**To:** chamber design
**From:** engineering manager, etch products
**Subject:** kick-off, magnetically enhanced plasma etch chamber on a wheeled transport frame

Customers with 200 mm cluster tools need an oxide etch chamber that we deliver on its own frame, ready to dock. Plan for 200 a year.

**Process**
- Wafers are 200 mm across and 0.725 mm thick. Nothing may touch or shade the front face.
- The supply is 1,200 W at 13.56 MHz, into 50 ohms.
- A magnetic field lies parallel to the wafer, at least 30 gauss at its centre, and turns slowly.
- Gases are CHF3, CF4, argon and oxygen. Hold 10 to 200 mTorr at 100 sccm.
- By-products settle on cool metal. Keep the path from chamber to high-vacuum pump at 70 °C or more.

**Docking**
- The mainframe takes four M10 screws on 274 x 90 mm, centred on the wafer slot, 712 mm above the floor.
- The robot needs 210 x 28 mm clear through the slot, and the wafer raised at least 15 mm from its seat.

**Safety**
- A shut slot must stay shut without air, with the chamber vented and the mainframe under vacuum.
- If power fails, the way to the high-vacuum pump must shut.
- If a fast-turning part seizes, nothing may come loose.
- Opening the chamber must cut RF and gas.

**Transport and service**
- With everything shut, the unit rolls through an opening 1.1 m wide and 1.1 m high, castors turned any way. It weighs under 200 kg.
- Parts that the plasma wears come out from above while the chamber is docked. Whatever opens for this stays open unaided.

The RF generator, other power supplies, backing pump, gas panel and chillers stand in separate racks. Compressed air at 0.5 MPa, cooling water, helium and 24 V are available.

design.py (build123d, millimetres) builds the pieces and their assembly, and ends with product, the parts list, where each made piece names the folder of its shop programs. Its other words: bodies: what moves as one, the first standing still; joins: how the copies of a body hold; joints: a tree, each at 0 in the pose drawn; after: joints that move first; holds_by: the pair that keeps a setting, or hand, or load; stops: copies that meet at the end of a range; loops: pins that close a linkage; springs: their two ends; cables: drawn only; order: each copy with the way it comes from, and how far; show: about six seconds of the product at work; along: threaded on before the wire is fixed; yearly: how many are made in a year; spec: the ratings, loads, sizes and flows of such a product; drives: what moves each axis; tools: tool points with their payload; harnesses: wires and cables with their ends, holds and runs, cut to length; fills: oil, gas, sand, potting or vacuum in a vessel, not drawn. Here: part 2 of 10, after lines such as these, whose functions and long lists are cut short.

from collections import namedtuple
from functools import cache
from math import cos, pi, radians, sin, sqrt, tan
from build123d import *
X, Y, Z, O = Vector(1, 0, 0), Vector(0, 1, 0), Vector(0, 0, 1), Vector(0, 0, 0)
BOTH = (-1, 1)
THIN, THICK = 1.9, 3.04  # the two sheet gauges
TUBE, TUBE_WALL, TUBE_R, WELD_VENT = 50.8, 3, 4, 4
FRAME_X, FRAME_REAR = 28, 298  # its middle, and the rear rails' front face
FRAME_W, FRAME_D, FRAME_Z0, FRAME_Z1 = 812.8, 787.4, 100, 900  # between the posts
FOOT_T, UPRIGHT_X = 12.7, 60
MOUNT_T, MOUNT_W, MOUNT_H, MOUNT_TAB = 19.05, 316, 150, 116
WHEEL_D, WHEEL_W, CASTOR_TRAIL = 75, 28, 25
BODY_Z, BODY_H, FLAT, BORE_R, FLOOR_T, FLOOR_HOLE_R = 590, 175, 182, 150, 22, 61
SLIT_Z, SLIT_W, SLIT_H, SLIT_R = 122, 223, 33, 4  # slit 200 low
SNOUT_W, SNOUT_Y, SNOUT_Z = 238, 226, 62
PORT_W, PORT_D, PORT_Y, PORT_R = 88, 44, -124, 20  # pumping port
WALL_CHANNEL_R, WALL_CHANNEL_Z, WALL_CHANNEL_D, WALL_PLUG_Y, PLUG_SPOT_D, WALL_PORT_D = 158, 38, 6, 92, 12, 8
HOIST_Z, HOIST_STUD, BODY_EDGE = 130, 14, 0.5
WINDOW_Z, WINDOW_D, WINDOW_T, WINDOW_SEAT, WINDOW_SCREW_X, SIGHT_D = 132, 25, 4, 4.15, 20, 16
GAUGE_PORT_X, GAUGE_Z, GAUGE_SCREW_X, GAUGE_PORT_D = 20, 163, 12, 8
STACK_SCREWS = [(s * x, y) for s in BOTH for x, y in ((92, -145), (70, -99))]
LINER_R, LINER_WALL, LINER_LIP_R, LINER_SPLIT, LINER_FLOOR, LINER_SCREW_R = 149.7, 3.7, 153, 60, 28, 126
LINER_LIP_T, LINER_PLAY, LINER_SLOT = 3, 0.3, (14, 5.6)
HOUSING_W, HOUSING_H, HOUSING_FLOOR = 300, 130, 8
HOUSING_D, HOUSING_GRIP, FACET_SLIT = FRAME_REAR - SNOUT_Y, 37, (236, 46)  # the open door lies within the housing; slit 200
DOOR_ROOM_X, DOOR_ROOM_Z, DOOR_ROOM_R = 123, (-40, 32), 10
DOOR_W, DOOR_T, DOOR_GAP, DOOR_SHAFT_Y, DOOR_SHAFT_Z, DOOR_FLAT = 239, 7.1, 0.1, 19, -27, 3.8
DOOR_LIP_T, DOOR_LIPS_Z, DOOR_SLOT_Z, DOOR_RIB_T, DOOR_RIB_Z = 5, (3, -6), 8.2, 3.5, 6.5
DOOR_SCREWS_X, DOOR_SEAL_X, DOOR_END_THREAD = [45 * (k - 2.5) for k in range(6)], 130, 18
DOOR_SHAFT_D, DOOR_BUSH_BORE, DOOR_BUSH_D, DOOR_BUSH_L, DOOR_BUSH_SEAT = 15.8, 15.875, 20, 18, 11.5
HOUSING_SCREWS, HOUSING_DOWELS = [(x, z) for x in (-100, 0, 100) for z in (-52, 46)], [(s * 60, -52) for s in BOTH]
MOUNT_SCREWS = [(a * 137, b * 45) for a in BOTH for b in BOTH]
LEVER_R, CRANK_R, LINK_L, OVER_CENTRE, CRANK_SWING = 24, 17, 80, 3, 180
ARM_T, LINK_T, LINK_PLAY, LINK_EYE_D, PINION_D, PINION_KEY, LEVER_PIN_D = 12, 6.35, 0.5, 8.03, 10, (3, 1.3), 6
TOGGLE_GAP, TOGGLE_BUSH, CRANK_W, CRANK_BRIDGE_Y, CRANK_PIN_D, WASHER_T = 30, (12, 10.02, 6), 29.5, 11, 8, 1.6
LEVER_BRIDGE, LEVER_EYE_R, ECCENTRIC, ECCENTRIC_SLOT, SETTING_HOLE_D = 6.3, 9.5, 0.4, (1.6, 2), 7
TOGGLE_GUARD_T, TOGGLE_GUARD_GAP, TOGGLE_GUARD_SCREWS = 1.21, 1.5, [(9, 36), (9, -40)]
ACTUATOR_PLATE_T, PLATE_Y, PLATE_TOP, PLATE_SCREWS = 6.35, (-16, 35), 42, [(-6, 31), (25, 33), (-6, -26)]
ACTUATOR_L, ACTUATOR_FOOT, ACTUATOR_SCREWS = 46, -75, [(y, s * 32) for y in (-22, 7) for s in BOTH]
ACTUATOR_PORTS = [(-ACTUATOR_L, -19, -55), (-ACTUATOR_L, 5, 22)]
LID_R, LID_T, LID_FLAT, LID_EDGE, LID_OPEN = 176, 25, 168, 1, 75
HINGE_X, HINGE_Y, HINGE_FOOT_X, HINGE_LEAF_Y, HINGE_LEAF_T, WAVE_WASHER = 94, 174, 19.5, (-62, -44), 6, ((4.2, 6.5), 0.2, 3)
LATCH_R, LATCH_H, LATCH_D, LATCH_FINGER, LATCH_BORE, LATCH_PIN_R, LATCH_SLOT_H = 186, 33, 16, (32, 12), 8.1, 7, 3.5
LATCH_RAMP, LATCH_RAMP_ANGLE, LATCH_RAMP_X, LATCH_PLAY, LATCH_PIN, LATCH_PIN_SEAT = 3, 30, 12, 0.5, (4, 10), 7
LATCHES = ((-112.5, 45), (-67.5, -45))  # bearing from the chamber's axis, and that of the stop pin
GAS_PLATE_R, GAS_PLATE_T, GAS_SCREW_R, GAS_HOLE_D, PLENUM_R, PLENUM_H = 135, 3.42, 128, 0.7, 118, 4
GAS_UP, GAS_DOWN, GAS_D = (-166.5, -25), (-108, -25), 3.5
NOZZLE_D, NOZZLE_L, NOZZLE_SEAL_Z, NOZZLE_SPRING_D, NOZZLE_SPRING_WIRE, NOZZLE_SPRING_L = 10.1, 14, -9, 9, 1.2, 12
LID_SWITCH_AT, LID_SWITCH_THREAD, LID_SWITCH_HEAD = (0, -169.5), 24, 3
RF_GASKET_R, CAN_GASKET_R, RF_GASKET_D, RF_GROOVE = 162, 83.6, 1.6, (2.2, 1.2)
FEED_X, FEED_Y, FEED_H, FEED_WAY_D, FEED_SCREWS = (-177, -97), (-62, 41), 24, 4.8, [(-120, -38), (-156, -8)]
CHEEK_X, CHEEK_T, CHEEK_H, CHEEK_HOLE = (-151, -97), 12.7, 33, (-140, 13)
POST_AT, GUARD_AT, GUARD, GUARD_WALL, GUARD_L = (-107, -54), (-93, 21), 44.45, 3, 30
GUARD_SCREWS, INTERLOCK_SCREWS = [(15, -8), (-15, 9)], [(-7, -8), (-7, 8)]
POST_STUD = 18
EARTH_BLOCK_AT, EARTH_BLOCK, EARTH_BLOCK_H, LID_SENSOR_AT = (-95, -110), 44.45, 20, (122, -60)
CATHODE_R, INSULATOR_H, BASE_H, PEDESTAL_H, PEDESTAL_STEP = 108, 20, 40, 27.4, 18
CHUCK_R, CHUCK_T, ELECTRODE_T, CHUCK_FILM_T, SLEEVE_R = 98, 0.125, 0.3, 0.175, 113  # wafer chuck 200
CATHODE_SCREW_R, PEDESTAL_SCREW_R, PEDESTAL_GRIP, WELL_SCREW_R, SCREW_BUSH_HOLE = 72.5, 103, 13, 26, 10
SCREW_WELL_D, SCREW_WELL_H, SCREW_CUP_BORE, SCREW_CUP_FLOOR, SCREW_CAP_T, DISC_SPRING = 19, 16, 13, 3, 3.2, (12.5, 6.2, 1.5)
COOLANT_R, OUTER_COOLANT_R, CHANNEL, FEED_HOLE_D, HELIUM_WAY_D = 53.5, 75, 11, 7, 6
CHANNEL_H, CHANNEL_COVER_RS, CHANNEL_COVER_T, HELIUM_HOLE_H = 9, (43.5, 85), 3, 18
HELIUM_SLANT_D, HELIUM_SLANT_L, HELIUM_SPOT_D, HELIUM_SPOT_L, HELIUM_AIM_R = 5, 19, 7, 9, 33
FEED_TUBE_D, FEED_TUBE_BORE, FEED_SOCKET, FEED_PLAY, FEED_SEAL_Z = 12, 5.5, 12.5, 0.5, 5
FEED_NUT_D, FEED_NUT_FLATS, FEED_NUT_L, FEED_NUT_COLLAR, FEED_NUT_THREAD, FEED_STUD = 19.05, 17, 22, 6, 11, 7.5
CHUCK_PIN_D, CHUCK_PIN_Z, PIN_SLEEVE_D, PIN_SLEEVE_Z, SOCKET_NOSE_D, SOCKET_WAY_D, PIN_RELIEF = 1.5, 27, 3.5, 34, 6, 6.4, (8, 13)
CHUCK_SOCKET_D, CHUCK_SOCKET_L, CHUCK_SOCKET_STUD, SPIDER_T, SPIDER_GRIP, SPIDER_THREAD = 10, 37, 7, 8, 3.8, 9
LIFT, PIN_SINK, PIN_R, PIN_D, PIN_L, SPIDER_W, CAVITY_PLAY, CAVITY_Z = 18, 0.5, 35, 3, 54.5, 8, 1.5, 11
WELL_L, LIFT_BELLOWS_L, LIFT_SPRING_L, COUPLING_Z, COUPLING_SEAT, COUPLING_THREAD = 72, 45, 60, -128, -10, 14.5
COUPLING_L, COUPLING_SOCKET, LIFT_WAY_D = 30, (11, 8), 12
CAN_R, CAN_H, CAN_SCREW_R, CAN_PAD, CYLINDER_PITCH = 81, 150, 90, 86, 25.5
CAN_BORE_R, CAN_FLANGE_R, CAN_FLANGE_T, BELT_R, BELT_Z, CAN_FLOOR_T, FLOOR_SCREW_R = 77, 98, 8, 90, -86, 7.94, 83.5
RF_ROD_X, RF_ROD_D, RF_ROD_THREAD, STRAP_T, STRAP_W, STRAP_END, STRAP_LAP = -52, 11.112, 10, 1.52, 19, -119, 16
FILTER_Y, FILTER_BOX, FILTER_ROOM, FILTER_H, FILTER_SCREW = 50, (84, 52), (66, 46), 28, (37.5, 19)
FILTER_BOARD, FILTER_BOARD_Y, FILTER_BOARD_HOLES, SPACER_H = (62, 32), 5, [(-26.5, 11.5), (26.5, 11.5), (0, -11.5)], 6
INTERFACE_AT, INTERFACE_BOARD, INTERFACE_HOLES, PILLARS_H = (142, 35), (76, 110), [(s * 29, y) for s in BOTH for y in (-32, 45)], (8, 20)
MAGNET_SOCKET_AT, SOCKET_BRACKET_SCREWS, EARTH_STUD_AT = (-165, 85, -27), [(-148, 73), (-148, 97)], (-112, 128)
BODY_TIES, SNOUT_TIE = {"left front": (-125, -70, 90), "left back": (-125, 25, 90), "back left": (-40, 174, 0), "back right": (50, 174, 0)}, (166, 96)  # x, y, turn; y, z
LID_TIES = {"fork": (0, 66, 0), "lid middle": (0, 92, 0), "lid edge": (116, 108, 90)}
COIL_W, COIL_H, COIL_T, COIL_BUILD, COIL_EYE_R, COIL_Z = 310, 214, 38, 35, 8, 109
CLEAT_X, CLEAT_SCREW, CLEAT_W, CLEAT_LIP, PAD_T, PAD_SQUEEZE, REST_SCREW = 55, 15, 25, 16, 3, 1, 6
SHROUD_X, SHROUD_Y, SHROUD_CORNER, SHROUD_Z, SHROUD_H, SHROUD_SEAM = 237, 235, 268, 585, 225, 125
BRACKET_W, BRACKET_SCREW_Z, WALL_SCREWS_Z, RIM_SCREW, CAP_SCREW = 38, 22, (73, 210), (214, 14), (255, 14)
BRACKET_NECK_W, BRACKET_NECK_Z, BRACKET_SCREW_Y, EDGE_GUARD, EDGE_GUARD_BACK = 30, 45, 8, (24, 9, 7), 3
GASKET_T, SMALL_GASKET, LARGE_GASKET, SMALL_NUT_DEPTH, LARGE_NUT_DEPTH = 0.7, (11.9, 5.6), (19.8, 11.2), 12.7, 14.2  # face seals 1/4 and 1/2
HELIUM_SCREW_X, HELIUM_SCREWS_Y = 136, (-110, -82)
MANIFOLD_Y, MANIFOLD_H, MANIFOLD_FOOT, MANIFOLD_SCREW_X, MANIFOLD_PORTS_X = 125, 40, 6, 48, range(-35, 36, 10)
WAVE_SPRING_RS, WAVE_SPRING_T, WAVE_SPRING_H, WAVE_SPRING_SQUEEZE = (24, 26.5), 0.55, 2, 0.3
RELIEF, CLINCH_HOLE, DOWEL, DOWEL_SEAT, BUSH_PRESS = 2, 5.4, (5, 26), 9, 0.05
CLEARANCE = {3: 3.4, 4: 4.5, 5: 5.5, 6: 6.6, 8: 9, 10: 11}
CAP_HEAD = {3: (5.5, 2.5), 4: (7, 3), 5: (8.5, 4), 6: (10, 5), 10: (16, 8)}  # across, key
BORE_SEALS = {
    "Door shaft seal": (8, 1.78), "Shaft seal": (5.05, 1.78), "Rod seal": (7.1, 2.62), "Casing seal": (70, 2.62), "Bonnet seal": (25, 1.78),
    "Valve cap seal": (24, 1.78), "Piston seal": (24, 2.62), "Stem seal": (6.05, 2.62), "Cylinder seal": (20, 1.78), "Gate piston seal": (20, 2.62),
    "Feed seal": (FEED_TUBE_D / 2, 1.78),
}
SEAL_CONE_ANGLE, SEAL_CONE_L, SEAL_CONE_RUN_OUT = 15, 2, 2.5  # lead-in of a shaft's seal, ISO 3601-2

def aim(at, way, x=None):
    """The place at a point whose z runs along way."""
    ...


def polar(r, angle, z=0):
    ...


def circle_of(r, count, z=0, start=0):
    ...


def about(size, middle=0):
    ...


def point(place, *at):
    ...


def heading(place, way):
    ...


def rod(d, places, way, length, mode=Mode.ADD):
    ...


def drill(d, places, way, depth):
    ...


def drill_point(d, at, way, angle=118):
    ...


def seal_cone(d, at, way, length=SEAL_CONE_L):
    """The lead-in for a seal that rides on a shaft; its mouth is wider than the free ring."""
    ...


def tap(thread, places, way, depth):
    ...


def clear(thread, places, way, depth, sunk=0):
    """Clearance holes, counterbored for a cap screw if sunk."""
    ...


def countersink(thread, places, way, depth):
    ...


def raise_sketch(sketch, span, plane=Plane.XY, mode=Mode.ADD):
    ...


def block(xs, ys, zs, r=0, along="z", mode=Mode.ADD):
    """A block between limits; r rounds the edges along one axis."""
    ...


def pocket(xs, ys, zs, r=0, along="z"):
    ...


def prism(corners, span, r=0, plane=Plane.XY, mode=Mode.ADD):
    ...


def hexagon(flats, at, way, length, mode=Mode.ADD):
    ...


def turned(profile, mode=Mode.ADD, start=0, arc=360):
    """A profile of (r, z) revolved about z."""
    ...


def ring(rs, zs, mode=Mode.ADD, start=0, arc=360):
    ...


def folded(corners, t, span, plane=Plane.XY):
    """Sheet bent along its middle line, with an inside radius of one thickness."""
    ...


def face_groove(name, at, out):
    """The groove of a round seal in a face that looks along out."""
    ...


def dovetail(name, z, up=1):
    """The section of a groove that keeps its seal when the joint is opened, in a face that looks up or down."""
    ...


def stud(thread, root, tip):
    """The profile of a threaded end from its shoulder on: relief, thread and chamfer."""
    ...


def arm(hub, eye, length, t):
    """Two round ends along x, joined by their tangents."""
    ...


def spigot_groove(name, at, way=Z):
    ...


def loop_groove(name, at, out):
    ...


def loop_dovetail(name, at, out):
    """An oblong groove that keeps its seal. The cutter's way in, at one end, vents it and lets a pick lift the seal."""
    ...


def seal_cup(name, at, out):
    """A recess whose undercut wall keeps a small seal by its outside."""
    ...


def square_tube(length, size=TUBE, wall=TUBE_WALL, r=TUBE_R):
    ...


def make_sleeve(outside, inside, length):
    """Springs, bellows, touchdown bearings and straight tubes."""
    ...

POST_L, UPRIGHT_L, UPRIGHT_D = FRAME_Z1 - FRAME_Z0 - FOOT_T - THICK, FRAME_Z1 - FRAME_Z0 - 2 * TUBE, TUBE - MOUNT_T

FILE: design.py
@cache
def make_upright():
    """Stands back between the rails by the mount plate's thickness."""
    with BuildPart() as upright:
        block(about(TUBE), about(UPRIGHT_D), (0, UPRIGHT_L), TUBE_R)
        pocket(about(TUBE - 2 * TUBE_WALL), about(UPRIGHT_D - 2 * TUBE_WALL), (0, UPRIGHT_L), TUBE_R - TUBE_WALL)
        drill(WELD_VENT, [(0, -UPRIGHT_D / 2, 40)], Y, 2 * TUBE_WALL)  # weld vent
    return upright.part


@cache
def make_post_cap():
    with BuildPart() as cap:
        block(about(TUBE), about(TUBE), (0, THICK), TUBE_R)
    return cap.part


@cache
def make_post_foot():
    with BuildPart() as foot:
        block(about(TUBE), about(TUBE), (0, FOOT_T), TUBE_R)
        tap(12, [O], Z, FOOT_T)
    return foot.part


@cache
def make_mount_plate():
    """Stands in for the mainframe's facet."""
    with BuildPart() as plate:
        block(about(MOUNT_W), (0, MOUNT_T), about(MOUNT_H), 8, "y")
        block(about(2 * UPRIGHT_X + TUBE, FRAME_X), (0, MOUNT_T), (0, MOUNT_TAB), 3, "y")
        pocket(about(FACET_SLIT[0]), (0, MOUNT_T), about(FACET_SLIT[1]), DOOR_ROOM_R, "y")
        clear(10, [(x, 0, z) for x, z in MOUNT_SCREWS], Y, MOUNT_T)
    return plate.part


@cache
def make_castor_stem():
    with BuildPart() as stem:
        turned([(0, -19), (14, -19), (14, -16.1), (8, -16.1), (8, -10), (25, -10), (25, -5), (12, -4), (12, 0), (6, 0), (6, 16), (0, 16)])
    return stem.part


@cache
def make_castor_fork():
    axle = WHEEL_D / 2 - FRAME_Z0
    with BuildPart() as fork:
        ring((8.05, 28), (-16, -10))
        for s in BOTH:
            prism([(-20, -16), (20, -16), (CASTOR_TRAIL + 11, axle - 9), (CASTOR_TRAIL - 9, axle - 9)], about(3, s * (WHEEL_W / 2 + 2)), plane=Plane.XZ)
        rod(10, [(CASTOR_TRAIL, -21, axle)], Y, 42)
    return fork.part


@cache
def make_castor_wheel():
    with BuildPart() as wheel:
        Cylinder(WHEEL_D / 2, WHEEL_W)
        fillet(wheel.edges().filter_by(GeomType.CIRCLE), 6)
        Hole(5.05)
    return wheel.part


# Chamber body, liners, window

COIL_FACES = [Rot(0, 0, turn) * aim((0, -FLAT, COIL_Z), -Y, X) for turn in (0, 90, 270, 180)]
COIL_HOLDS = [face * Rot(0, 0, flip) * Pos(s * CLEAT_X, COIL_H / 2 - COIL_BUILD) for face in COIL_FACES for flip in (180, 0) for s in BOTH]
CLEATS, COIL_RESTS = COIL_HOLDS[:-2], COIL_HOLDS[-2:]  # the rear coil hangs on the snout
REST_T = COIL_Z + COIL_H / 2 - COIL_BUILD - BODY_H
CORNERS = [Rot(0, 0, turn) for turn in (-135, -45, 45, 135)]
LATCH_PLACES = [Pos(polar(LATCH_R, bearing)) * Rot(0, 0, bearing + 180) for bearing, _ in LATCHES]
LATCH_PINS = [point(place, polar(LATCH_PIN_R, pin)) for place, (_, pin) in zip(LATCH_PLACES, LATCHES)]
WALL_CHANNELS = [Rot(0, 0, turn) for turn in range(135, 450, 45)]
WALL_CHANNEL_HALF = WALL_CHANNEL_R * tan(radians(22.5))
WALL_PORTS = [(s * WALL_CHANNEL_HALF, WALL_CHANNEL_R, 0) for s in BOTH]
HINGE_FEET = [(s * HINGE_X + e * HINGE_FOOT_X, HINGE_Y) for s in BOTH for e in BOTH]
INTERFACE = aim((*INTERFACE_AT, 0), -Z, X)
LINER_POSTS, LINER_PIN = circle_of(LINER_SCREW_R, 4, 0, 45), Y * (LINER_WALL / 2 - LINER_R)
CATHODE_SCREWS, CAN_SCREWS = circle_of(CATHODE_SCREW_R, 6, 0, 30), circle_of(CAN_SCREW_R, 4, 0, 45)
BODY_BORE = [(FLOOR_HOLE_R, 0), (FLOOR_HOLE_R, FLOOR_T), (BORE_R, FLOOR_T), (BORE_R, BODY_H - LINER_LIP_T), (LINER_LIP_R + LINER_PLAY, BODY_H - LINER_LIP_T), (LINER_LIP_R + LINER_PLAY, BODY_H)]
BODY_GROOVES = [("Window seal", Vector(0, -FLAT, WINDOW_Z), -Y), ("Gauge seal", Vector(GAUGE_PORT_X, -FLAT, GAUGE_Z), -Y)]
# Seven plugged drillings lead the coolant from one rear corner round to the other: the mouth and the way of each
CHANNEL_MOUTHS = [(point(side, WALL_CHANNEL_R, WALL_PLUG_Y, WALL_CHANNEL_Z), heading(side, -Y)) for side in WALL_CHANNELS]
# Holes: diameter or thread, places, way, depth
BODY_HOLES = [
    (SIGHT_D, [(0, -FLAT, WINDOW_Z)], Y, 40),
    (GAUGE_PORT_D, [(GAUGE_PORT_X, -FLAT, GAUGE_Z)], Y, 40),
    (SCREW_BUSH_HOLE, CATHODE_SCREWS, Z, FLOOR_T + 4),
    (WALL_PORT_D, WALL_PORTS, Z, WALL_CHANNEL_Z + 4),
]
BODY_DEEP_HOLES = [(GAS_D, [(*GAS_UP, 0)], Z, BODY_H + 2), *[(WALL_CHANNEL_D, [at], way, WALL_PLUG_Y + WALL_CHANNEL_HALF + 8) for at, way in CHANNEL_MOUTHS]]
BODY_SEATS = [(LATCH_PIN[0], [at + Z * BODY_H for at in LATCH_PINS], -Z, LATCH_PIN_SEAT), (DOWEL[0], [(x, SNOUT_Y, SLIT_Z + z) for x, z in HOUSING_DOWELS], -Y, DOWEL_SEAT + 1)]
BODY_THREADS = [
    (10, [(*GAS_UP, 0), *WALL_PORTS], Z, 12),
    *[(8, [at], way, 12) for at, way in CHANNEL_MOUTHS],
    # underside and floor
    (5, [*CAN_SCREWS, (*EARTH_STUD_AT, 0)], Z, 11),
    (6, [(x, y, 0) for x, y in STACK_SCREWS], Z, 16),
    (4, [(HELIUM_SCREW_X, y, 0) for y in HELIUM_SCREWS_Y] + [(s * MANIFOLD_SCREW_X, MANIFOLD_Y, 0) for s in BOTH] + [(x, y, 0) for x, y, *_ in [*SOCKET_BRACKET_SCREWS, *BODY_TIES.values()]], Z, 10),
    (3, [point(INTERFACE, *at) for at in INTERFACE_HOLES], Z, 8),
    (5, [at + Z * FLOOR_T for at in LINER_POSTS], -Z, 11),
    # sides
    (6, [(x, SNOUT_Y, SLIT_Z + z) for x, z in HOUSING_SCREWS], -Y, 16),
    (4, [(s * WINDOW_SCREW_X, -FLAT, WINDOW_Z) for s in BOTH] + [(GAUGE_PORT_X + s * GAUGE_SCREW_X, -FLAT, GAUGE_Z) for s in BOTH], Y, 10),
    (4, [(SNOUT_W / 2, SNOUT_TIE[0], SNOUT_TIE[1])], -X, 10),
    *[(5, [point(cleat, 0, -CLEAT_SCREW)], heading(cleat, -Z), 11) for cleat in CLEATS],
    *[(5, [point(corner, FLAT, s * BRACKET_SCREW_Y, SHROUD_Z + BRACKET_SCREW_Z - BODY_Z) for s in BOTH], heading(corner, -X), 16) for corner in CORNERS],
    *[(8, [point(corner, FLAT, 0, HOIST_Z)], heading(corner, -X), HOIST_STUD + 3) for corner in CORNERS],
    # top
    (4, [(x, y, BODY_H) for x, y in HINGE_FEET], -Z, 12),
    (5, [point(rest, 0, -REST_T, -REST_SCREW) for rest in COIL_RESTS], -Z, 13),
    (6, [point(place, 0, 0, BODY_H) for place in LATCH_PLACES], -Z, 13),
]


@cache
def make_body():
    with BuildPart() as body:
        with BuildSketch():
            RegularPolygon(FLAT, 8, major_radius=False, rotation=22.5)
        extrude(amount=BODY_H)
        chamfer(body.edges().filter_by(Plane.XY), BODY_EDGE)
        with BuildPart() as snout:
            block(about(SNOUT_W), (0, SNOUT_Y), (SNOUT_Z, BODY_H))
            chamfer(snout.edges(), BODY_EDGE)
        turned([(0, 0), *BODY_BORE, (0, BODY_H)], Mode.SUBTRACT)
        pocket(about(SLIT_W), (90, SNOUT_Y), about(SLIT_H, SLIT_Z), SLIT_R, "y")
        pocket(about(PORT_W), about(PORT_D, PORT_Y), (0, FLOOR_T), PORT_R)
        turned(dovetail("Lid seal", BODY_H), Mode.SUBTRACT)
        loop_groove("Slit seal", (0, SNOUT_Y, SLIT_Z), Y)
        for groove in [("Insulator seal", Z * FLOOR_T, Z), *BODY_GROOVES]:
            face_groove(*groove)
        drill(SCREW_WELL_D, CATHODE_SCREWS, Z, SCREW_WELL_H)
        drill(NOZZLE_D, [(*GAS_UP, BODY_H)], -Z, NOZZLE_L + NOZZLE_SPRING_L)
        seal_cone(NOZZLE_D, (*GAS_UP, BODY_H), -Z)
        for at, way in CHANNEL_MOUTHS:
            drill(PLUG_SPOT_D, [at], -way, 20)
        for hole in BODY_HOLES + BODY_DEEP_HOLES + BODY_SEATS:
            drill(*hole)
        for thread in BODY_THREADS:
            tap(*thread)
    return body.part


UPPER_LINER_H, LINER_SEAT, LINER_DECK = BODY_H - FLOOR_T - LINER_SPLIT - 0.5, LINER_FLOOR + 2, LINER_FLOOR + 4
LINER_SECTION = [(SLEEVE_R + 1, LINER_FLOOR), (138, LINER_FLOOR), (LINER_R, LINER_SPLIT - 8), (LINER_R, LINER_SPLIT), (LINER_R - LINER_WALL, LINER_SPLIT),
                 (LINER_R - LINER_WALL, LINER_SPLIT - 7), (135.5, LINER_DECK), (SLEEVE_R + 4.2, LINER_DECK), (SLEEVE_R + 4.2, LINER_SEAT), (SLEEVE_R + 1, LINER_SEAT)]


@cache
def make_upper_liner():
    """Hangs by its lip, and a pin in the lower liner turns its slit to the body's; z = 0 is the body's top."""
    inside, low = LINER_R - LINER_WALL, -UPPER_LINER_H
    with BuildPart() as liner:
        turned([(inside, low), (LINER_R - 0.6, low), (LINER_R, low + 2), (LINER_R, -LINER_LIP_T), (LINER_LIP_R, -LINER_LIP_T), (LINER_LIP_R, 0), (inside, 0)])
        pocket(about(SLIT_W), (80, BORE_R), about(SLIT_H, SLIT_Z - BODY_H), SLIT_R, "y")
        drill(SIGHT_D, [(0, -BORE_R, WINDOW_Z - BODY_H)], Y, 10)
        drill(GAUGE_PORT_D, [(GAUGE_PORT_X, -BORE_R, GAUGE_Z - BODY_H)], Y, 10)
        drill(5, [(0, -BORE_R, low + 1)], Y, 10)
    return liner.part


@cache
def make_lower_liner():
    """A trough whose slots lie furthest apart over the pumping port."""
    with BuildPart() as liner:
        turned(LINER_SECTION)
        countersink(5, [at + Z * LINER_DECK for at in LINER_POSTS], -Z, LINER_DECK)
        drill(2, [LINER_PIN + Z * LINER_SPLIT], -Z, 5)
        with BuildSketch(Plane.XY.offset(LINER_FLOOR)):
            for middle, count in ((-90, 10), (0, 15), (90, 21), (180, 15)):
                with PolarLocations(LINER_SCREW_R, count, middle - 38, 76, endpoint=True):
                    SlotOverall(*LINER_SLOT)
        extrude(amount=4, mode=Mode.SUBTRACT)
    return liner.part


def make_cathode_liner():
    return make_sleeve(2 * SLEEVE_R + 8, 2 * SLEEVE_R + 2, 44)


def make_liner_post():
    return make_sleeve(12.7, CLEARANCE[5], LINER_FLOOR)


@cache
def make_window():
    """Lapped to its thickness, so that the clamp seats on the body and only the seal presses the quartz."""
    with BuildPart() as window:
        rod(WINDOW_D, [O], Z, WINDOW_T)
    return window.part


@cache
def make_window_clamp():
    with BuildPart() as clamp:
        block(about(52), about(36), (0, 30), 4)
        drill(WINDOW_D + 0.4, [O], Z, WINDOW_SEAT)
        tap(8, [O], Z, 30)
        clear(4, [(s * WINDOW_SCREW_X, 0, 30) for s in BOTH], -Z, 30, 21)
    return clamp.part


@cache
def make_fibre_port():
    with BuildPart() as port:
        rod(8, [O], -Z, 8)
        hexagon(11, O, Z, 3)
        rod(6.35, [O], Z, 10)
        drill(3.2, [Z * 10], -Z, 18)
    return port.part


def face_seal_nose(z):
    """Face seal 1/4 male, from the hexagon's face at z upward."""
    turned([(0, z), (7.145, z), (7.145, z + 10.9), (6.1, z + 10.9), (6.1, z + 15.3), (4.5, z + 15.3), (4.1, z + 15.7), (3.75, z + 15.7), (3.35, z + 15.3), (0, z + 15.3)])


@cache
def make_gas_inlet():
    with BuildPart() as inlet:
        rod(10, [O], -Z, 9)
        hexagon(15.9, O, Z, 8)
        face_seal_nose(8)
        drill(4.6, [Z * -9], Z, 40)
    return inlet.part


@cache
def make_gas_inlet_cap():
    with BuildPart() as cap:
        hexagon(19.05, O, Z, 20.6)
        tap(14.29, [O], Z, SMALL_NUT_DEPTH + GASKET_T)
    return cap.part


@cache
def make_hoist_ring():
    """Stays on the body, with its eye along x, where a hook reaches it through the shroud's opening."""
    with BuildPart() as hoist:
        turned([(0, -HOIST_STUD), (4, -HOIST_STUD), (4, 0), (12, 0), (12, 16), (0, 16)])
        hexagon(13, Z * 16, Z, 5)
        with Locations((23, 0, 10)):
            Torus(15, 4)
    return hoist.part


# Slit valve. The crank rests just past its dead centre, so the door stays shut against 1 bar without air.
# Seal (830 N) and pressure (930 N) put up to 2800 N into the link, which the plates on both sides of it keep from the actuator; shutting takes 3.1 N m.
# The eccentric pin is turned under the seal's load until the door stands 0.1 off its seat, which takes up all play and squeezes the seal 0.75.
# The pressure then springs shaft, door and link by 0.2 to 0.3 at the seal's top run, and leaves it 13 to 15% of squeeze.

LEVER_X = HOUSING_W / 2 + DOOR_BUSH_L - DOOR_BUSH_SEAT + 0.1
LEVER_PIN, LEVER_PIN_WAY = Vector(0, 1, 1).normalized() * LEVER_R, polar(1, -45)
CRANK_THROW = Vector(0, sin(radians(OVER_CENTRE)), cos(radians(OVER_CENTRE))) * CRANK_R
CRANK_AT = LEVER_PIN - Z * (sqrt(LINK_L**2 - CRANK_THROW.Y**2) + CRANK_THROW.Z)
CRANK_PIN = CRANK_AT + CRANK_THROW
LINK_ROOM = (ARM_T + WASHER_T, ARM_T + WASHER_T + LINK_T + LINK_PLAY)
ECCENTRIC_AT, ECCENTRIC_ENDS = X * LEVER_R - LEVER_PIN_WAY * ECCENTRIC, about(2, CRANK_PIN_D)  # in the lever; the inner and the outer end across
ECCENTRIC_SCREWS = [ECCENTRIC_AT + Vector(d / 2, 0, z) for d, z in zip(ECCENTRIC_ENDS, (ARM_T / 2, (LINK_ROOM[1] + CRANK_W) / 2 - 0.5))]
PLATE_FOOT = CRANK_AT.Z - 42
TOGGLE_X, DOOR_SHOULDER_X, TOGGLE_SCREWS = HOUSING_W / 2 + ACTUATOR_PLATE_T + TOGGLE_GAP, LEVER_X + ARM_T - 0.5, PLATE_SCREWS[::2]
FACET_MIDDLE = Vector(0, HOUSING_D, sum(DOOR_ROOM_Z) / 2)


@cache
def make_slit_housing():
    """The shaft's leading seal crosses the door's room and enters the far wall from within, so each wall has a lead-in on both sides."""
    shaft_ends, bore = [Vector(s * HOUSING_W / 2, DOOR_SHAFT_Y, DOOR_SHAFT_Z) for s in BOTH], 2 * BORE_SEALS["Door shaft seal"][0]
    with BuildPart() as housing:
        block(about(HOUSING_W), (0, HOUSING_D), about(HOUSING_H), 6, "y")
        pocket(about(2 * DOOR_ROOM_X), (HOUSING_FLOOR, HOUSING_D), DOOR_ROOM_Z, DOOR_ROOM_R, "y")
        pocket(about(SLIT_W), (0, HOUSING_FLOOR), about(SLIT_H), SLIT_R, "y")
        loop_groove("Facet seal", FACET_MIDDLE, Y)
        drill(bore, shaft_ends[:1], X, HOUSING_W)
        for s, end in zip(BOTH, shaft_ends):
            drill(DOOR_BUSH_D, [end], X * -s, DOOR_BUSH_SEAT)
            seal_cone(bore, end - X * s * DOOR_BUSH_SEAT, X * -s)
            seal_cone(bore, (s * (DOOR_ROOM_X - SEAL_CONE_RUN_OUT), DOOR_SHAFT_Y, DOOR_SHAFT_Z), X * s, SEAL_CONE_RUN_OUT + SEAL_CONE_L)
        clear(6, [(x, HOUSING_D, z) for x, z in HOUSING_SCREWS], -Y, HOUSING_D, HOUSING_D - HOUSING_GRIP)
        drill(DOWEL[0] + 0.1, [(x, 0, z) for x, z in HOUSING_DOWELS], Y, DOWEL[1] - DOWEL_SEAT + 2)
        tap(10, [(x, HOUSING_D, z) for x, z in MOUNT_SCREWS], -Y, 20)
        tap(6, [(HOUSING_W / 2, DOOR_SHAFT_Y + y, DOOR_SHAFT_Z + z) for y, z in PLATE_SCREWS], -X, 13)
    return housing.part


@cache
def make_slit_door():
    """Straddles the flats of its shaft, on which its origin lies."""
    front, back, top = -DOOR_FLAT - DOOR_T, DOOR_FLAT + DOOR_LIP_T, 24 - DOOR_SHAFT_Z
    with BuildPart() as door:
        block(about(DOOR_W), (front, back), (DOOR_LIPS_Z[1], top))
        block(about(DOOR_W - DOOR_ROOM_R), (back, back + DOOR_RIB_T), (DOOR_RIB_Z, top))
        pocket(about(DOOR_W), (front, DOOR_FLAT), DOOR_LIPS_Z[::-1])
        pocket(about(DOOR_W), (-DOOR_FLAT - 0.05, DOOR_FLAT), (0, DOOR_SLOT_Z))
        loop_dovetail("Door seal", (0, front, -DOOR_SHAFT_Z), -Y)
        clear(5, [(x, back, 0) for x in DOOR_SCREWS_X], -Y, DOOR_LIP_T)
    return door.part


@cache
def make_door_shaft():
    r, journal, end = DOOR_SHAFT_D / 2, PINION_D / 2 - 0.01, TOGGLE_X + ACTUATOR_PLATE_T
    with BuildPart() as shaft:
        with Locations(aim(O, X)):
            turned([(0, -LEVER_X), (r - 0.5, -LEVER_X), (r, 1.5 - LEVER_X), (r, DOOR_SHOULDER_X - 1.5), (r - 0.5, DOOR_SHOULDER_X),
                    (journal, DOOR_SHOULDER_X), (journal, end - 0.5), (journal - 0.5, end), (0, end)])
        for s in BOTH:
            pocket(about(DOOR_W + 1), about(6, s * (DOOR_FLAT + 3)), about(20))
            spigot_groove("Door shaft seal", X * s * DOOR_SEAL_X, X)
        tap(5, [(x, DOOR_FLAT, 0) for x in DOOR_SCREWS_X], -Y, 2 * DOOR_FLAT)
        tap(6, [X * -LEVER_X], X, DOOR_END_THREAD)
        drill(LEVER_PIN_D, [(LEVER_X + ARM_T / 2, -r, 0)], Y, DOOR_SHAFT_D)
    return shaft.part


def bush(bore, seat, length):
    """PEEK closes by the whole of its press fit, so it is bored that much larger than it runs."""
    with BuildPart() as sleeve:
        ring(((bore + BUSH_PRESS) / 2, (seat + BUSH_PRESS) / 2), (0, length))
        chamfer(sleeve.edges().filter_by(GeomType.CIRCLE), 0.3)
    return sleeve.part

@cache
def make_door_bush():
    return bush(DOOR_BUSH_BORE, DOOR_BUSH_D, DOOR_BUSH_L)


@cache
def make_actuator_plate():
    """Its origin lies on the door's shaft."""
    with BuildPart() as plate:
        block((0, ACTUATOR_PLATE_T), PLATE_Y, (PLATE_FOOT, PLATE_TOP), 5, "x")
        drill(DOOR_BUSH_D + 0.6, [O], X, ACTUATOR_PLATE_T)
        drill(TOGGLE_BUSH[0], [CRANK_AT], X, ACTUATOR_PLATE_T)
        clear(6, [(0, y, z) for y, z in PLATE_SCREWS], X, ACTUATOR_PLATE_T)
        clear(5, [CRANK_AT + Vector(0, y, z) for y, z in ACTUATOR_SCREWS], X, ACTUATOR_PLATE_T)
    return plate.part


@cache
def make_toggle_plate():
    """Carries the outer journals of the door's shaft and of the crank."""
    with BuildPart() as plate:
        block((0, ACTUATOR_PLATE_T), PLATE_Y, (CRANK_AT.Z - 16, PLATE_TOP), 5, "x")
        drill(TOGGLE_BUSH[0], [O, CRANK_AT], X, ACTUATOR_PLATE_T)
        clear(6, [(0, y, z) for y, z in TOGGLE_SCREWS], X, ACTUATOR_PLATE_T)
        drill(SETTING_HOLE_D, [LEVER_PIN - Y * ECCENTRIC], X, ACTUATOR_PLATE_T)
        tap(4, [(0, y, z) for y, z in TOGGLE_GUARD_SCREWS], X, ACTUATOR_PLATE_T)
    return plate.part


@cache
def make_toggle_guard():
    """A pan over the toggle plate, whose walls shut the gap between the plates all round; z = 0 is the inside of its floor."""
    t, off, rim = TOGGLE_GUARD_T, TOGGLE_GUARD_GAP + TOGGLE_GUARD_T / 2, -TOGGLE_GAP - ACTUATOR_PLATE_T
    (front, rear), (low, top) = ((a - off, b + off) for a, b in (PLATE_Y, (PLATE_FOOT, PLATE_TOP)))
    with BuildPart() as guard:
        folded([(front, rim), (front, t / 2), (rear, t / 2), (rear, rim)], t, (2 * t - top, -2 * t - low), Plane.XZ)
        folded([(low, rim), (low, t / 2), (top, t / 2), (top, rim)], t, (front + 2 * t, rear - 2 * t), Plane.YZ)
        drill(PINION_D + 1, [O, (CRANK_AT.Y, CRANK_AT.Z, 0)], Z, t)
        drill(CAP_HEAD[6][0] + 1, [(*at, 0) for at in TOGGLE_SCREWS], Z, t)
        clear(4, [(*at, 0) for at in TOGGLE_GUARD_SCREWS], Z, t)
    return guard.part


@cache
def make_door_lever():
    """A fork, which holds the link's pin on both sides. Its cross hole is reamed with the shaft's, with the door clamped on its seal."""
    with BuildPart() as lever:
        arm(14, LEVER_EYE_R, LEVER_R, CRANK_W)
        with Locations(aim(O, Z, LEVER_PIN_WAY)):
            pocket((LEVER_BRIDGE, 2 * LEVER_R), about(4 * LEVER_R), LINK_ROOM)
        drill(DOOR_BUSH_BORE, [O], Z, ARM_T)
        drill(PINION_D, [O], Z, CRANK_W)
        for d, z in zip(ECCENTRIC_ENDS, (0, LINK_ROOM[1])):
            drill(d, [ECCENTRIC_AT + Z * z], Z, LINK_ROOM[0])
        tap(5, [ECCENTRIC_AT + Z * at.Z for at in ECCENTRIC_SCREWS], X, 2 * LEVER_EYE_R)
        drill(LEVER_PIN_D, [LEVER_PIN_WAY * -20 + Z * ARM_T / 2], LEVER_PIN_WAY, 40)
    return lever.part


@cache
def make_eccentric_pin():
    """Turned by its slot, it moves the link's eye up to 0.4 each way, and the door 0.6; a set screw locks each end."""
    with BuildPart() as pin:
        rod(ECCENTRIC_ENDS[0] - 0.03, [Z * 0.5], Z, LINK_ROOM[0] - 0.5)
        rod(CRANK_PIN_D - 0.01, [(ECCENTRIC, 0, LINK_ROOM[0])], Z, LINK_ROOM[1] - LINK_ROOM[0])
        rod(ECCENTRIC_ENDS[1] - 0.03, [Z * LINK_ROOM[1]], Z, CRANK_W - LINK_ROOM[1])
        pocket(about(2 * CRANK_PIN_D), about(ECCENTRIC_SLOT[0]), (CRANK_W - ECCENTRIC_SLOT[1], CRANK_W))
    return pin.part


@cache
def make_door_crank():
    """Two webs, joined on the side that the link never reaches."""
    with BuildPart() as crank:
        block((-10, CRANK_R + 8), (-10, 18), (0, CRANK_W), 10)
        pocket((-10, CRANK_R + 8), (-10, CRANK_BRIDGE_Y), LINK_ROOM)
        drill(PINION_D, [O], Z, CRANK_W)
        pocket((0, PINION_D / 2 + PINION_KEY[1] + 0.1), about(PINION_KEY[0]), (0, CRANK_W))  # keyway DIN 6885
        drill(CRANK_PIN_D, [X * CRANK_R], Z, CRANK_W)
        tap(5, [Z * ARM_T / 2], -X, 10)
    return crank.part


@cache
def make_door_link():
    with BuildPart() as link:
        arm(10, 10, LINK_L, LINK_T)
        drill(LINK_EYE_D, [O, X * LINK_L], Z, LINK_T)
    return link.part


@cache
def make_door_actuator():
    """Rack-and-pinion air cylinder with a reed switch at each end of its stroke."""
    with BuildPart() as case:
        block((-ACTUATOR_L, 0), (-29, 15), (ACTUATOR_FOOT, 38), 3, "x")
        drill(PINION_D + 0.1, [O], -X, 40)
        drill(26, [X * -10], -X, 22)
        tap(5, [(0, y, z) for y, z in ACTUATOR_SCREWS], -X, 12)
        tap(5, ACTUATOR_PORTS, X, 6)
        for z in (-58, -19):
            block(about(5, -ACTUATOR_L / 2), (-32, -29), about(22, z))
    return case.part


@cache
def make_door_pinion():
    """z runs out of the case, and x toward its key."""
    hub = LEVER_X - HOUSING_W / 2
    with BuildPart() as pinion:
        rod(PINION_D - 0.02, [Z * -39], Z, 39 + hub + ARM_T - 0.5)
        rod(25, [Z * -10.1], -Z, 21.8)
        with Locations((0, 0, hub)):
            add(make_pinion_key(), mode=Mode.SUBTRACT)
    return pinion.part


@cache
def make_pinion_key():
    width, top = PINION_KEY[0], PINION_D / 2 + PINION_KEY[1]
    with BuildPart() as key:
        block((top - width, top), about(width), about(10, ARM_T / 2), 1.49, "x")
    return key.part


# Lid

GUARD_PLACE = Pos(*GUARD_AT) * Rot(0, 0, 45)
LEAF_SCREWS = [(s * HINGE_X, HINGE_Y + y) for s in BOTH for y in HINGE_LEAF_Y]
HINGE_H, FINGER_Z = LID_T + WAVE_SPRING_H, LID_T + LATCH_PLAY
LATCH_RAMP_TIP = Vector(LATCH_RAMP_X, LATCH_FINGER[1] / 2 + 0.5, FINGER_Z + LATCH_RAMP * tan(radians(LATCH_RAMP_ANGLE)))


@cache
def make_lid():
    with BuildPart() as lid:
        rod(2 * LID_R, [O], Z, LID_T)
        pocket(about(2 * LID_R), (LID_FLAT, LID_R), (0, LID_T))
        chamfer(lid.faces().sort_by(Axis.Z)[-1].edges(), LID_EDGE)  # the latches ride up it
        drill(2 * PLENUM_R, [O], Z, PLENUM_H)
        ring(about(RF_GROOVE[0], RF_GASKET_R), (0, RF_GROOVE[1]), Mode.SUBTRACT)
        tap(4, circle_of(GAS_SCREW_R, 8, 0, 22.5), Z, 9)
        for at in (GAS_UP, GAS_DOWN):
            drill(GAS_D, [(*at, 0)], Z, LID_T)
            face_groove("Gas seal", (*at, LID_T), Z)
        seal_cup("Gas seal", (*GAS_UP, 0), -Z)
        tap(8, [(*LID_SWITCH_AT, LID_T)], -Z, LID_T)
        tap(6, [(x, y, LID_T) for x, y in LEAF_SCREWS], -Z, 14)
        tap(4, [(x, y, LID_T) for x, y, *_ in [*FEED_SCREWS, *LID_TIES.values()]] + [point(GUARD_PLACE, x, y, LID_T) for x, y in GUARD_SCREWS], -Z, 13)
        tap(6, [(*EARTH_BLOCK_AT, LID_T), (*LID_SENSOR_AT, LID_T)], -Z, 14)
    return lid.part


@cache
def make_gas_nozzle():
    """Slides in the body's top. Its spring keeps it on the seal under the lid, also while the lid stands on its own seal at atmosphere."""
    with BuildPart() as nozzle:
        ring((GAS_D / 2, NOZZLE_D / 2 - 0.04), (-NOZZLE_L, 0))
        spigot_groove("Shaft seal", Z * NOZZLE_SEAL_Z)
    return nozzle.part


def make_nozzle_spring():
    """43 N with the lid drawn down, 35 N with it at rest on its seal."""
    return make_sleeve(NOZZLE_SPRING_D, NOZZLE_SPRING_D - 2 * NOZZLE_SPRING_WIRE, NOZZLE_SPRING_L)


@cache
def make_lid_switch():
    """Goes through the lid's front edge. Its plunger bears on the body, and makes contact only while the vacuum holds the lid down."""
    with BuildPart() as switch:
        hexagon(10, O, Z, LID_SWITCH_HEAD)
        rod(8, [O], -Z, LID_SWITCH_THREAD)
        rod(3, [O], -Z, LID_T)
    return switch.part


@cache
def make_rf_gasket(r=RF_GASKET_R):
    """A spiral of spring strip, as squeezed; it leads the RF across a joint, on lands that are left bare."""
    with BuildPart() as gasket:
        with BuildSketch(Plane.XZ):
            with Locations((r, RF_GROOVE[1] / 2)):
                SlotOverall(RF_GASKET_D + 0.3, RF_GROOVE[1])
        revolve(axis=Axis.Z)
    return gasket.part


GAS_PLATE_SCREWS = circle_of(GAS_SCREW_R, 8, -GAS_PLATE_T, 22.5)


@cache
def make_gas_plate():
    with BuildPart() as plate:
        rod(2 * GAS_PLATE_R, [O], -Z, GAS_PLATE_T)
        countersink(4, GAS_PLATE_SCREWS, Z, GAS_PLATE_T)
        drill(GAS_HOLE_D, [at for row in range(1, 7) for at in circle_of(17 * row, 6 * row)], -Z, GAS_PLATE_T)
    return plate.part


@cache
def make_hinge_foot():
    """Torque hinge; the key on its pin stops the leaf."""
    with BuildPart() as foot:
        block(about(48), (-10, 7), (-HINGE_H, 7 - HINGE_H), 2)
        for s in BOTH:
            block(about(5, s * 12.5), about(14), (-HINGE_H, 0))
            rod(14, [X * s * 10], X * s, 5)
        rod(8, [X * -10], X, 20)
        with Locations(aim(O, X, Y)):
            ring((3, 5.5), about(20), arc=30)
        clear(4, [(s * HINGE_FOOT_X, 0, -HINGE_H) for s in BOTH], Z, 7)
    return foot.part


@cache
def make_hinge_leaf():
    """The lid floats under it on shoulder screws, so that it lies evenly on its seal."""
    with BuildPart() as leaf:
        block(about(19.8), (-70, 0), (0, HINGE_LEAF_T))
        rod(14, [X * -9.9], X, 19.8)
        drill(8.04, [X * -10], X, 20)
        with Locations(aim(O, X, Y)):
            ring((3, 5.6), about(20), Mode.SUBTRACT, -3, 33 + LID_OPEN)
        drill(8.2, [Y * y for y in HINGE_LEAF_Y], Z, HINGE_LEAF_T)
    return leaf.part


@cache
def make_lid_latch():
    """Its sprung finger keeps the lid on its seal and yields to overpressure; the vacuum draws the lid down on the body."""
    edge, rise = LATCH_RAMP_TIP.Y, LATCH_RAMP_TIP.Z - FINGER_Z
    with BuildPart() as latch:
        with BuildSketch(Plane.XY.offset(FINGER_Z)) as finger:
            Circle(LATCH_D / 2)
            RectangleRounded(*LATCH_FINGER, 3, align=(Align.MIN, Align.CENTER))
            fillet(finger.vertices().filter_by_position(Axis.X, 4, 7), 7)
        extrude(amount=LATCH_H - FINGER_Z)
        for s in BOTH:
            with Locations((LATCH_RAMP_X, s * edge, FINGER_Z)):
                turned([(0, 0), (LATCH_RAMP, 0), (0, rise)], Mode.SUBTRACT)
                prism([(-LATCH_RAMP, 0), (LATCH_RAMP, 0), (0, rise)], (0, LATCH_FINGER[0]), plane=Plane.YZ, mode=Mode.SUBTRACT)
        rod(LATCH_D, [O], Z, FINGER_Z)
        drill(LATCH_BORE, [O], Z, LATCH_H)
        with BuildSketch():
            with BuildLine(mode=Mode.PRIVATE):
                swing = CenterArc((0, 0), LATCH_PIN_R, -45, 90)
            SlotArc(swing, LATCH_PIN[0] + 0.1)
        extrude(amount=LATCH_SLOT_H, mode=Mode.SUBTRACT)
    return latch.part


@cache
def make_feed_block():
    """Carries the gas from the lid's edge to its plenum."""
    (left, right), (front, back), nook = FEED_X, FEED_Y, (-131, 22)
    with BuildPart() as feed:
        with BuildSketch() as outline:
            Polygon((left, front), (right, front), (right, -12), nook, (nook[0], back), (left, back), align=None)
            fillet(outline.vertices().sort_by_distance(nook)[1:], 2)
            fillet(outline.vertices().sort_by_distance(nook)[0], 7)
        extrude(amount=FEED_H)
        drill(GAS_D, [(*GAS_UP, 0), (*GAS_DOWN, 0)], Z, FEED_H / 2 + 4)
        drill(FEED_WAY_D, [(right, GAS_UP[1], FEED_H / 2)], -X, right - GAS_UP[0] + 4)
        drill_point(FEED_WAY_D, (GAS_UP[0] - 4, GAS_UP[1], FEED_H / 2), -X)
        tap(6, [(right, GAS_UP[1], FEED_H / 2)], -X, 9)
        clear(4, [(x, y, FEED_H) for x, y in FEED_SCREWS], -Z, FEED_H, 7)
        tap(4, [(CHEEK_HOLE[0], front, CHEEK_HOLE[1])], Y, 10)
        tap(4, [(CHEEK_HOLE[0], back, CHEEK_HOLE[1])], -Y, 10)
        tap(8, [(*POST_AT, FEED_H)], -Z, POST_STUD + 2)
    return feed.part


@cache
def make_screw_plug(thread, length=None):
    with BuildPart() as plug:
        rod(thread, [O], -Z, length or thread)
        hexagon(thread / 2, O, -Z, thread / 2, Mode.SUBTRACT)
    return plug.part


@cache
def make_feed_cheek():
    with BuildPart() as cheek:
        block(CHEEK_X, about(CHEEK_T), (0, CHEEK_H), 1.5, "y")
        for s in BOTH:
            clear(4, [(CHEEK_HOLE[0], s * CHEEK_T / 2, CHEEK_HOLE[1])], Y * -s, CHEEK_T, 4.5)
    return cheek.part


@cache
def make_feed_post():
    with BuildPart() as post:
        turned([(0, 48), (4, 48), (5.5, 46), (5.5, 28), (4.5, 26), (4.5, 0), *stud(8, 0, -POST_STUD), (0, -POST_STUD)])
    return post.part


@cache
def make_switch_guard():
    with BuildPart() as guard:
        with Locations(aim((0, -GUARD_L / 2, GUARD / 2), Y, X)):
            square_tube(GUARD_L, GUARD, GUARD_WALL, 1)
        clear(4, [(x, y, 0) for x, y in GUARD_SCREWS], Z, GUARD)
        clear(3, [(x, y, GUARD) for x, y in INTERLOCK_SCREWS], -Z, GUARD_WALL)
    return guard.part


@cache
def make_lid_interlock():
    with BuildPart() as switch:
        block((-12, -2), about(26), (-24, 0), 1)
        tap(3, [(x, y, 0) for x, y in INTERLOCK_SCREWS], -Z, 7)
    return switch.part


@cache
def make_earth_block():
    with BuildPart() as earth:
        block(about(EARTH_BLOCK), about(EARTH_BLOCK), (0, EARTH_BLOCK_H))
        clear(6, [Z * EARTH_BLOCK_H], -Z, EARTH_BLOCK_H, 6)
    return earth.part


@cache
def make_lid_sensor():
    with BuildPart() as sensor:
        turned([(0, -10), (3, -10), (3, 0), (19, 0), (19, 22), (17, 24), (0, 24)])
    return sensor.part


# Cathode and wafer lift

PINS, SPIDER_Z = circle_of(PIN_R, 4, 0, 45), CAVITY_Z + PIN_SINK
ELECTRODE_Z = PEDESTAL_H + CHUCK_FILM_T
WAFER_Z = ELECTRODE_Z + ELECTRODE_T + CHUCK_T
SLEEVE_H, LEDGE_H = BASE_H + PEDESTAL_STEP - 0.3, WAFER_Z - PEDESTAL_STEP - 0.3
EDGE_RING_SECTION = [(CHUCK_R + 0.3, 0), (117, 0), (117, 11), (116, 12), (102, 12), (100.5, 11), (100.5, LEDGE_H), (CHUCK_R + 0.3, LEDGE_H)]  # wafer pocket 200
LIFT_ROD_TOP = CAN_H + FLOOR_T + INSULATOR_H + COUPLING_Z - COUPLING_L + COUPLING_SOCKET[1]
COOLANT_HOLES = [polar(COOLANT_R, s * 14) for s in BOTH]
HELIUM_HOLE, CHUCK_LEAD = polar(COOLANT_R, -60), X * COOLANT_R
FEEDS, FEED_NUT_Z = [*COOLANT_HOLES, HELIUM_HOLE], -INSULATOR_H - FLOOR_T - CAN_H
FEED_DROP, FEED_TUBE_Z = FEED_NUT_L - FEED_NUT_Z, (FEED_NUT_Z + FEED_STUD - FEED_SOCKET, FEED_SOCKET - FEED_PLAY)
FEED_SEALS_Z = (FEED_TUBE_Z[1] - FEED_SEAL_Z, FEED_TUBE_Z[0] + FEED_SEAL_Z)
SCREW_CUP_Z, PEDESTAL_SCREWS = SCREW_WELL_H - SCREW_CUP_FLOOR, circle_of(PEDESTAL_SCREW_R, 8)
PEDESTAL_DOWELS = [polar(PEDESTAL_SCREW_R, bearing) for bearing in (30, 150)]
FLOOR_SCREWS = [polar(FLOOR_SCREW_R, bearing) for bearing in (35, 145, 215, 325)]
HELIUM_WAY = (HELIUM_HOLE + Z * (HELIUM_HOLE_H - 3), (Z + (polar(HELIUM_AIM_R, -45) - HELIUM_HOLE).normalized()).normalized())  # from the feed up into an arm of the lift's cavity
CAN_SECTION = [(CAN_BORE_R, CAN_FLOOR_T - CAN_H), (BELT_R, CAN_FLOOR_T - CAN_H), (BELT_R, BELT_Z), (CAN_R, BELT_Z), (CAN_R, -CAN_FLANGE_T), (CAN_FLANGE_R, -CAN_FLANGE_T), (CAN_FLANGE_R, 0), (CAN_BORE_R, 0)]
FILTER = aim(Y * FILTER_Y, -Z, X)
FILTER_BOX_SCREWS, FILTER_LID_SCREWS = ([Vector(s * FILTER_SCREW[0], s * diagonal * FILTER_SCREW[1]) for s in BOTH] for diagonal in BOTH)
FILTER_POSTS = [Vector(x, y + FILTER_BOARD_Y) for x, y in FILTER_BOARD_HOLES]


@cache
def make_insulator():
    with BuildPart() as insulator:
        turned([(FLOOR_HOLE_R, 0), (95, 0), (95, 14), (SLEEVE_R, 14), (SLEEVE_R, INSULATOR_H), (FLOOR_HOLE_R, INSULATOR_H)])
        fillet([e for e in insulator.edges().filter_by(GeomType.CIRCLE) if abs(e.radius - 95) < 0.01 and e.arc_center.Z > 1], 2)
        drill(SCREW_BUSH_HOLE + 1.5, CATHODE_SCREWS, Z, INSULATOR_H)
    return insulator.part


@cache
def make_screw_insulator():
    """A cup sunk in the body's floor. With its cap it buries the live screw's head under 3.2 of PEEK, with a path of 12 to earth."""
    r, cup, bore = SCREW_BUSH_HOLE / 2 - 0.2, SCREW_WELL_D / 2 - 0.1, SCREW_CUP_BORE / 2
    with BuildPart() as sleeve:
        turned([(3.2, SCREW_CUP_Z), (bore, SCREW_CUP_Z), (bore, 0.2), (cup, 0.2), (cup, SCREW_WELL_H), (r, SCREW_WELL_H), (r, 39), (r - 0.4, 40), (3.2, 40)])
    return sleeve.part


@cache
def make_screw_cap():
    r, head, top = SCREW_CUP_BORE / 2 + 0.025, CAP_HEAD[6][0] / 2 + 0.25, SCREW_CUP_Z - WASHER_T - DISC_SPRING[2] - 0.2
    with BuildPart() as cap:
        turned([(0, 0.2), (r, 0.2), (r, top - 0.6), (r - 0.3, top), (head, top), (head, 0.2 + SCREW_CAP_T), (0, 0.2 + SCREW_CAP_T)])
    return cap.part


def spider_cross(margin, span, mode=Mode.ADD):
    with BuildSketch() as outline:
        for turn in (45, 135):
            SlotCenterToCenter(2 * PIN_R, SPIDER_W + 2 * margin, rotation=turn)
        fillet(outline.vertices().sort_by_distance(O)[:4], 10 - margin)
    raise_sketch(outline.sketch, span, mode=mode)


@cache
def make_cathode_base():
    """The coolant runs half round the inner channel, all round the outer one, and back, under a cover that is brazed in."""
    ledge = BASE_H - CHANNEL_COVER_T
    with BuildPart() as base:
        turned([(LIFT_WAY_D / 2, 0), (CATHODE_R, 0), (CATHODE_R, BASE_H), (LIFT_WAY_D / 2, BASE_H)])
        spider_cross(CAVITY_PLAY, (CAVITY_Z, BASE_H), Mode.SUBTRACT)  # no larger than the spider needs, since the helium fills it
        ring(CHANNEL_COVER_RS, (ledge, BASE_H), Mode.SUBTRACT)
        with BuildSketch(Plane.XY.offset(ledge)):
            with BuildLine(mode=Mode.PRIVATE):
                runs = [CenterArc((0, 0), COOLANT_R, 14, 154), CenterArc((0, 0), COOLANT_R, 192, 154), CenterArc((0, 0), OUTER_COOLANT_R, -168, 168), CenterArc((0, 0), OUTER_COOLANT_R, 0, 168)]
            for run in runs:
                SlotArc(run, CHANNEL)
            with PolarLocations((COOLANT_R + OUTER_COOLANT_R) / 2, 2, 168, 24, endpoint=True):
                Rectangle(OUTER_COOLANT_R - COOLANT_R, CHANNEL - 1)
        extrude(amount=CHANNEL_H, dir=-Z, mode=Mode.SUBTRACT)
        face_groove("Insulator seal", O, -Z)
        face_groove("Well seal", O, -Z)
        face_groove("Pedestal seal", Z * BASE_H, Z)
        tap(6, CATHODE_SCREWS, Z, 17)
        tap(4, circle_of(WELL_SCREW_R, 4, 0, 45), Z, 8)
        drill(DOWEL[0], [at + Z * BASE_H for at in PEDESTAL_DOWELS], -Z, DOWEL_SEAT + 1)
        tap(4, [at + Z * BASE_H for at in PEDESTAL_SCREWS], -Z, 14)
        drill(FEED_HOLE_D, COOLANT_HOLES, Z, ledge)
        drill(FEED_HOLE_D, [HELIUM_HOLE], Z, HELIUM_HOLE_H)
        drill_point(FEED_HOLE_D, HELIUM_HOLE + Z * HELIUM_HOLE_H, Z, 140)
        start, along = HELIUM_WAY
        drill(HELIUM_SLANT_D, [start], along, HELIUM_SLANT_L)
        drill(HELIUM_SPOT_D, [start + along * HELIUM_SLANT_L], along, HELIUM_SPOT_L)  # spot face, square to the drill
        drill(FEED_TUBE_D, FEEDS, Z, FEED_SOCKET)
        drill(SOCKET_WAY_D, [CHUCK_LEAD], Z, BASE_H)
        tap(8, [CHUCK_LEAD], Z, CHUCK_SOCKET_STUD + 3)
        tap(8, [X * RF_ROD_X], Z, 15)
    return base.part


@cache
def make_channel_cover():
    with BuildPart() as cover:
        ring((CHANNEL_COVER_RS[0] + 0.05, CHANNEL_COVER_RS[1] - 0.05), (-CHANNEL_COVER_T, 0))
        drill(SOCKET_WAY_D, [CHUCK_LEAD], -Z, CHANNEL_COVER_T)
        face_groove("Gauge seal", CHUCK_LEAD, Z)
    return cover.part
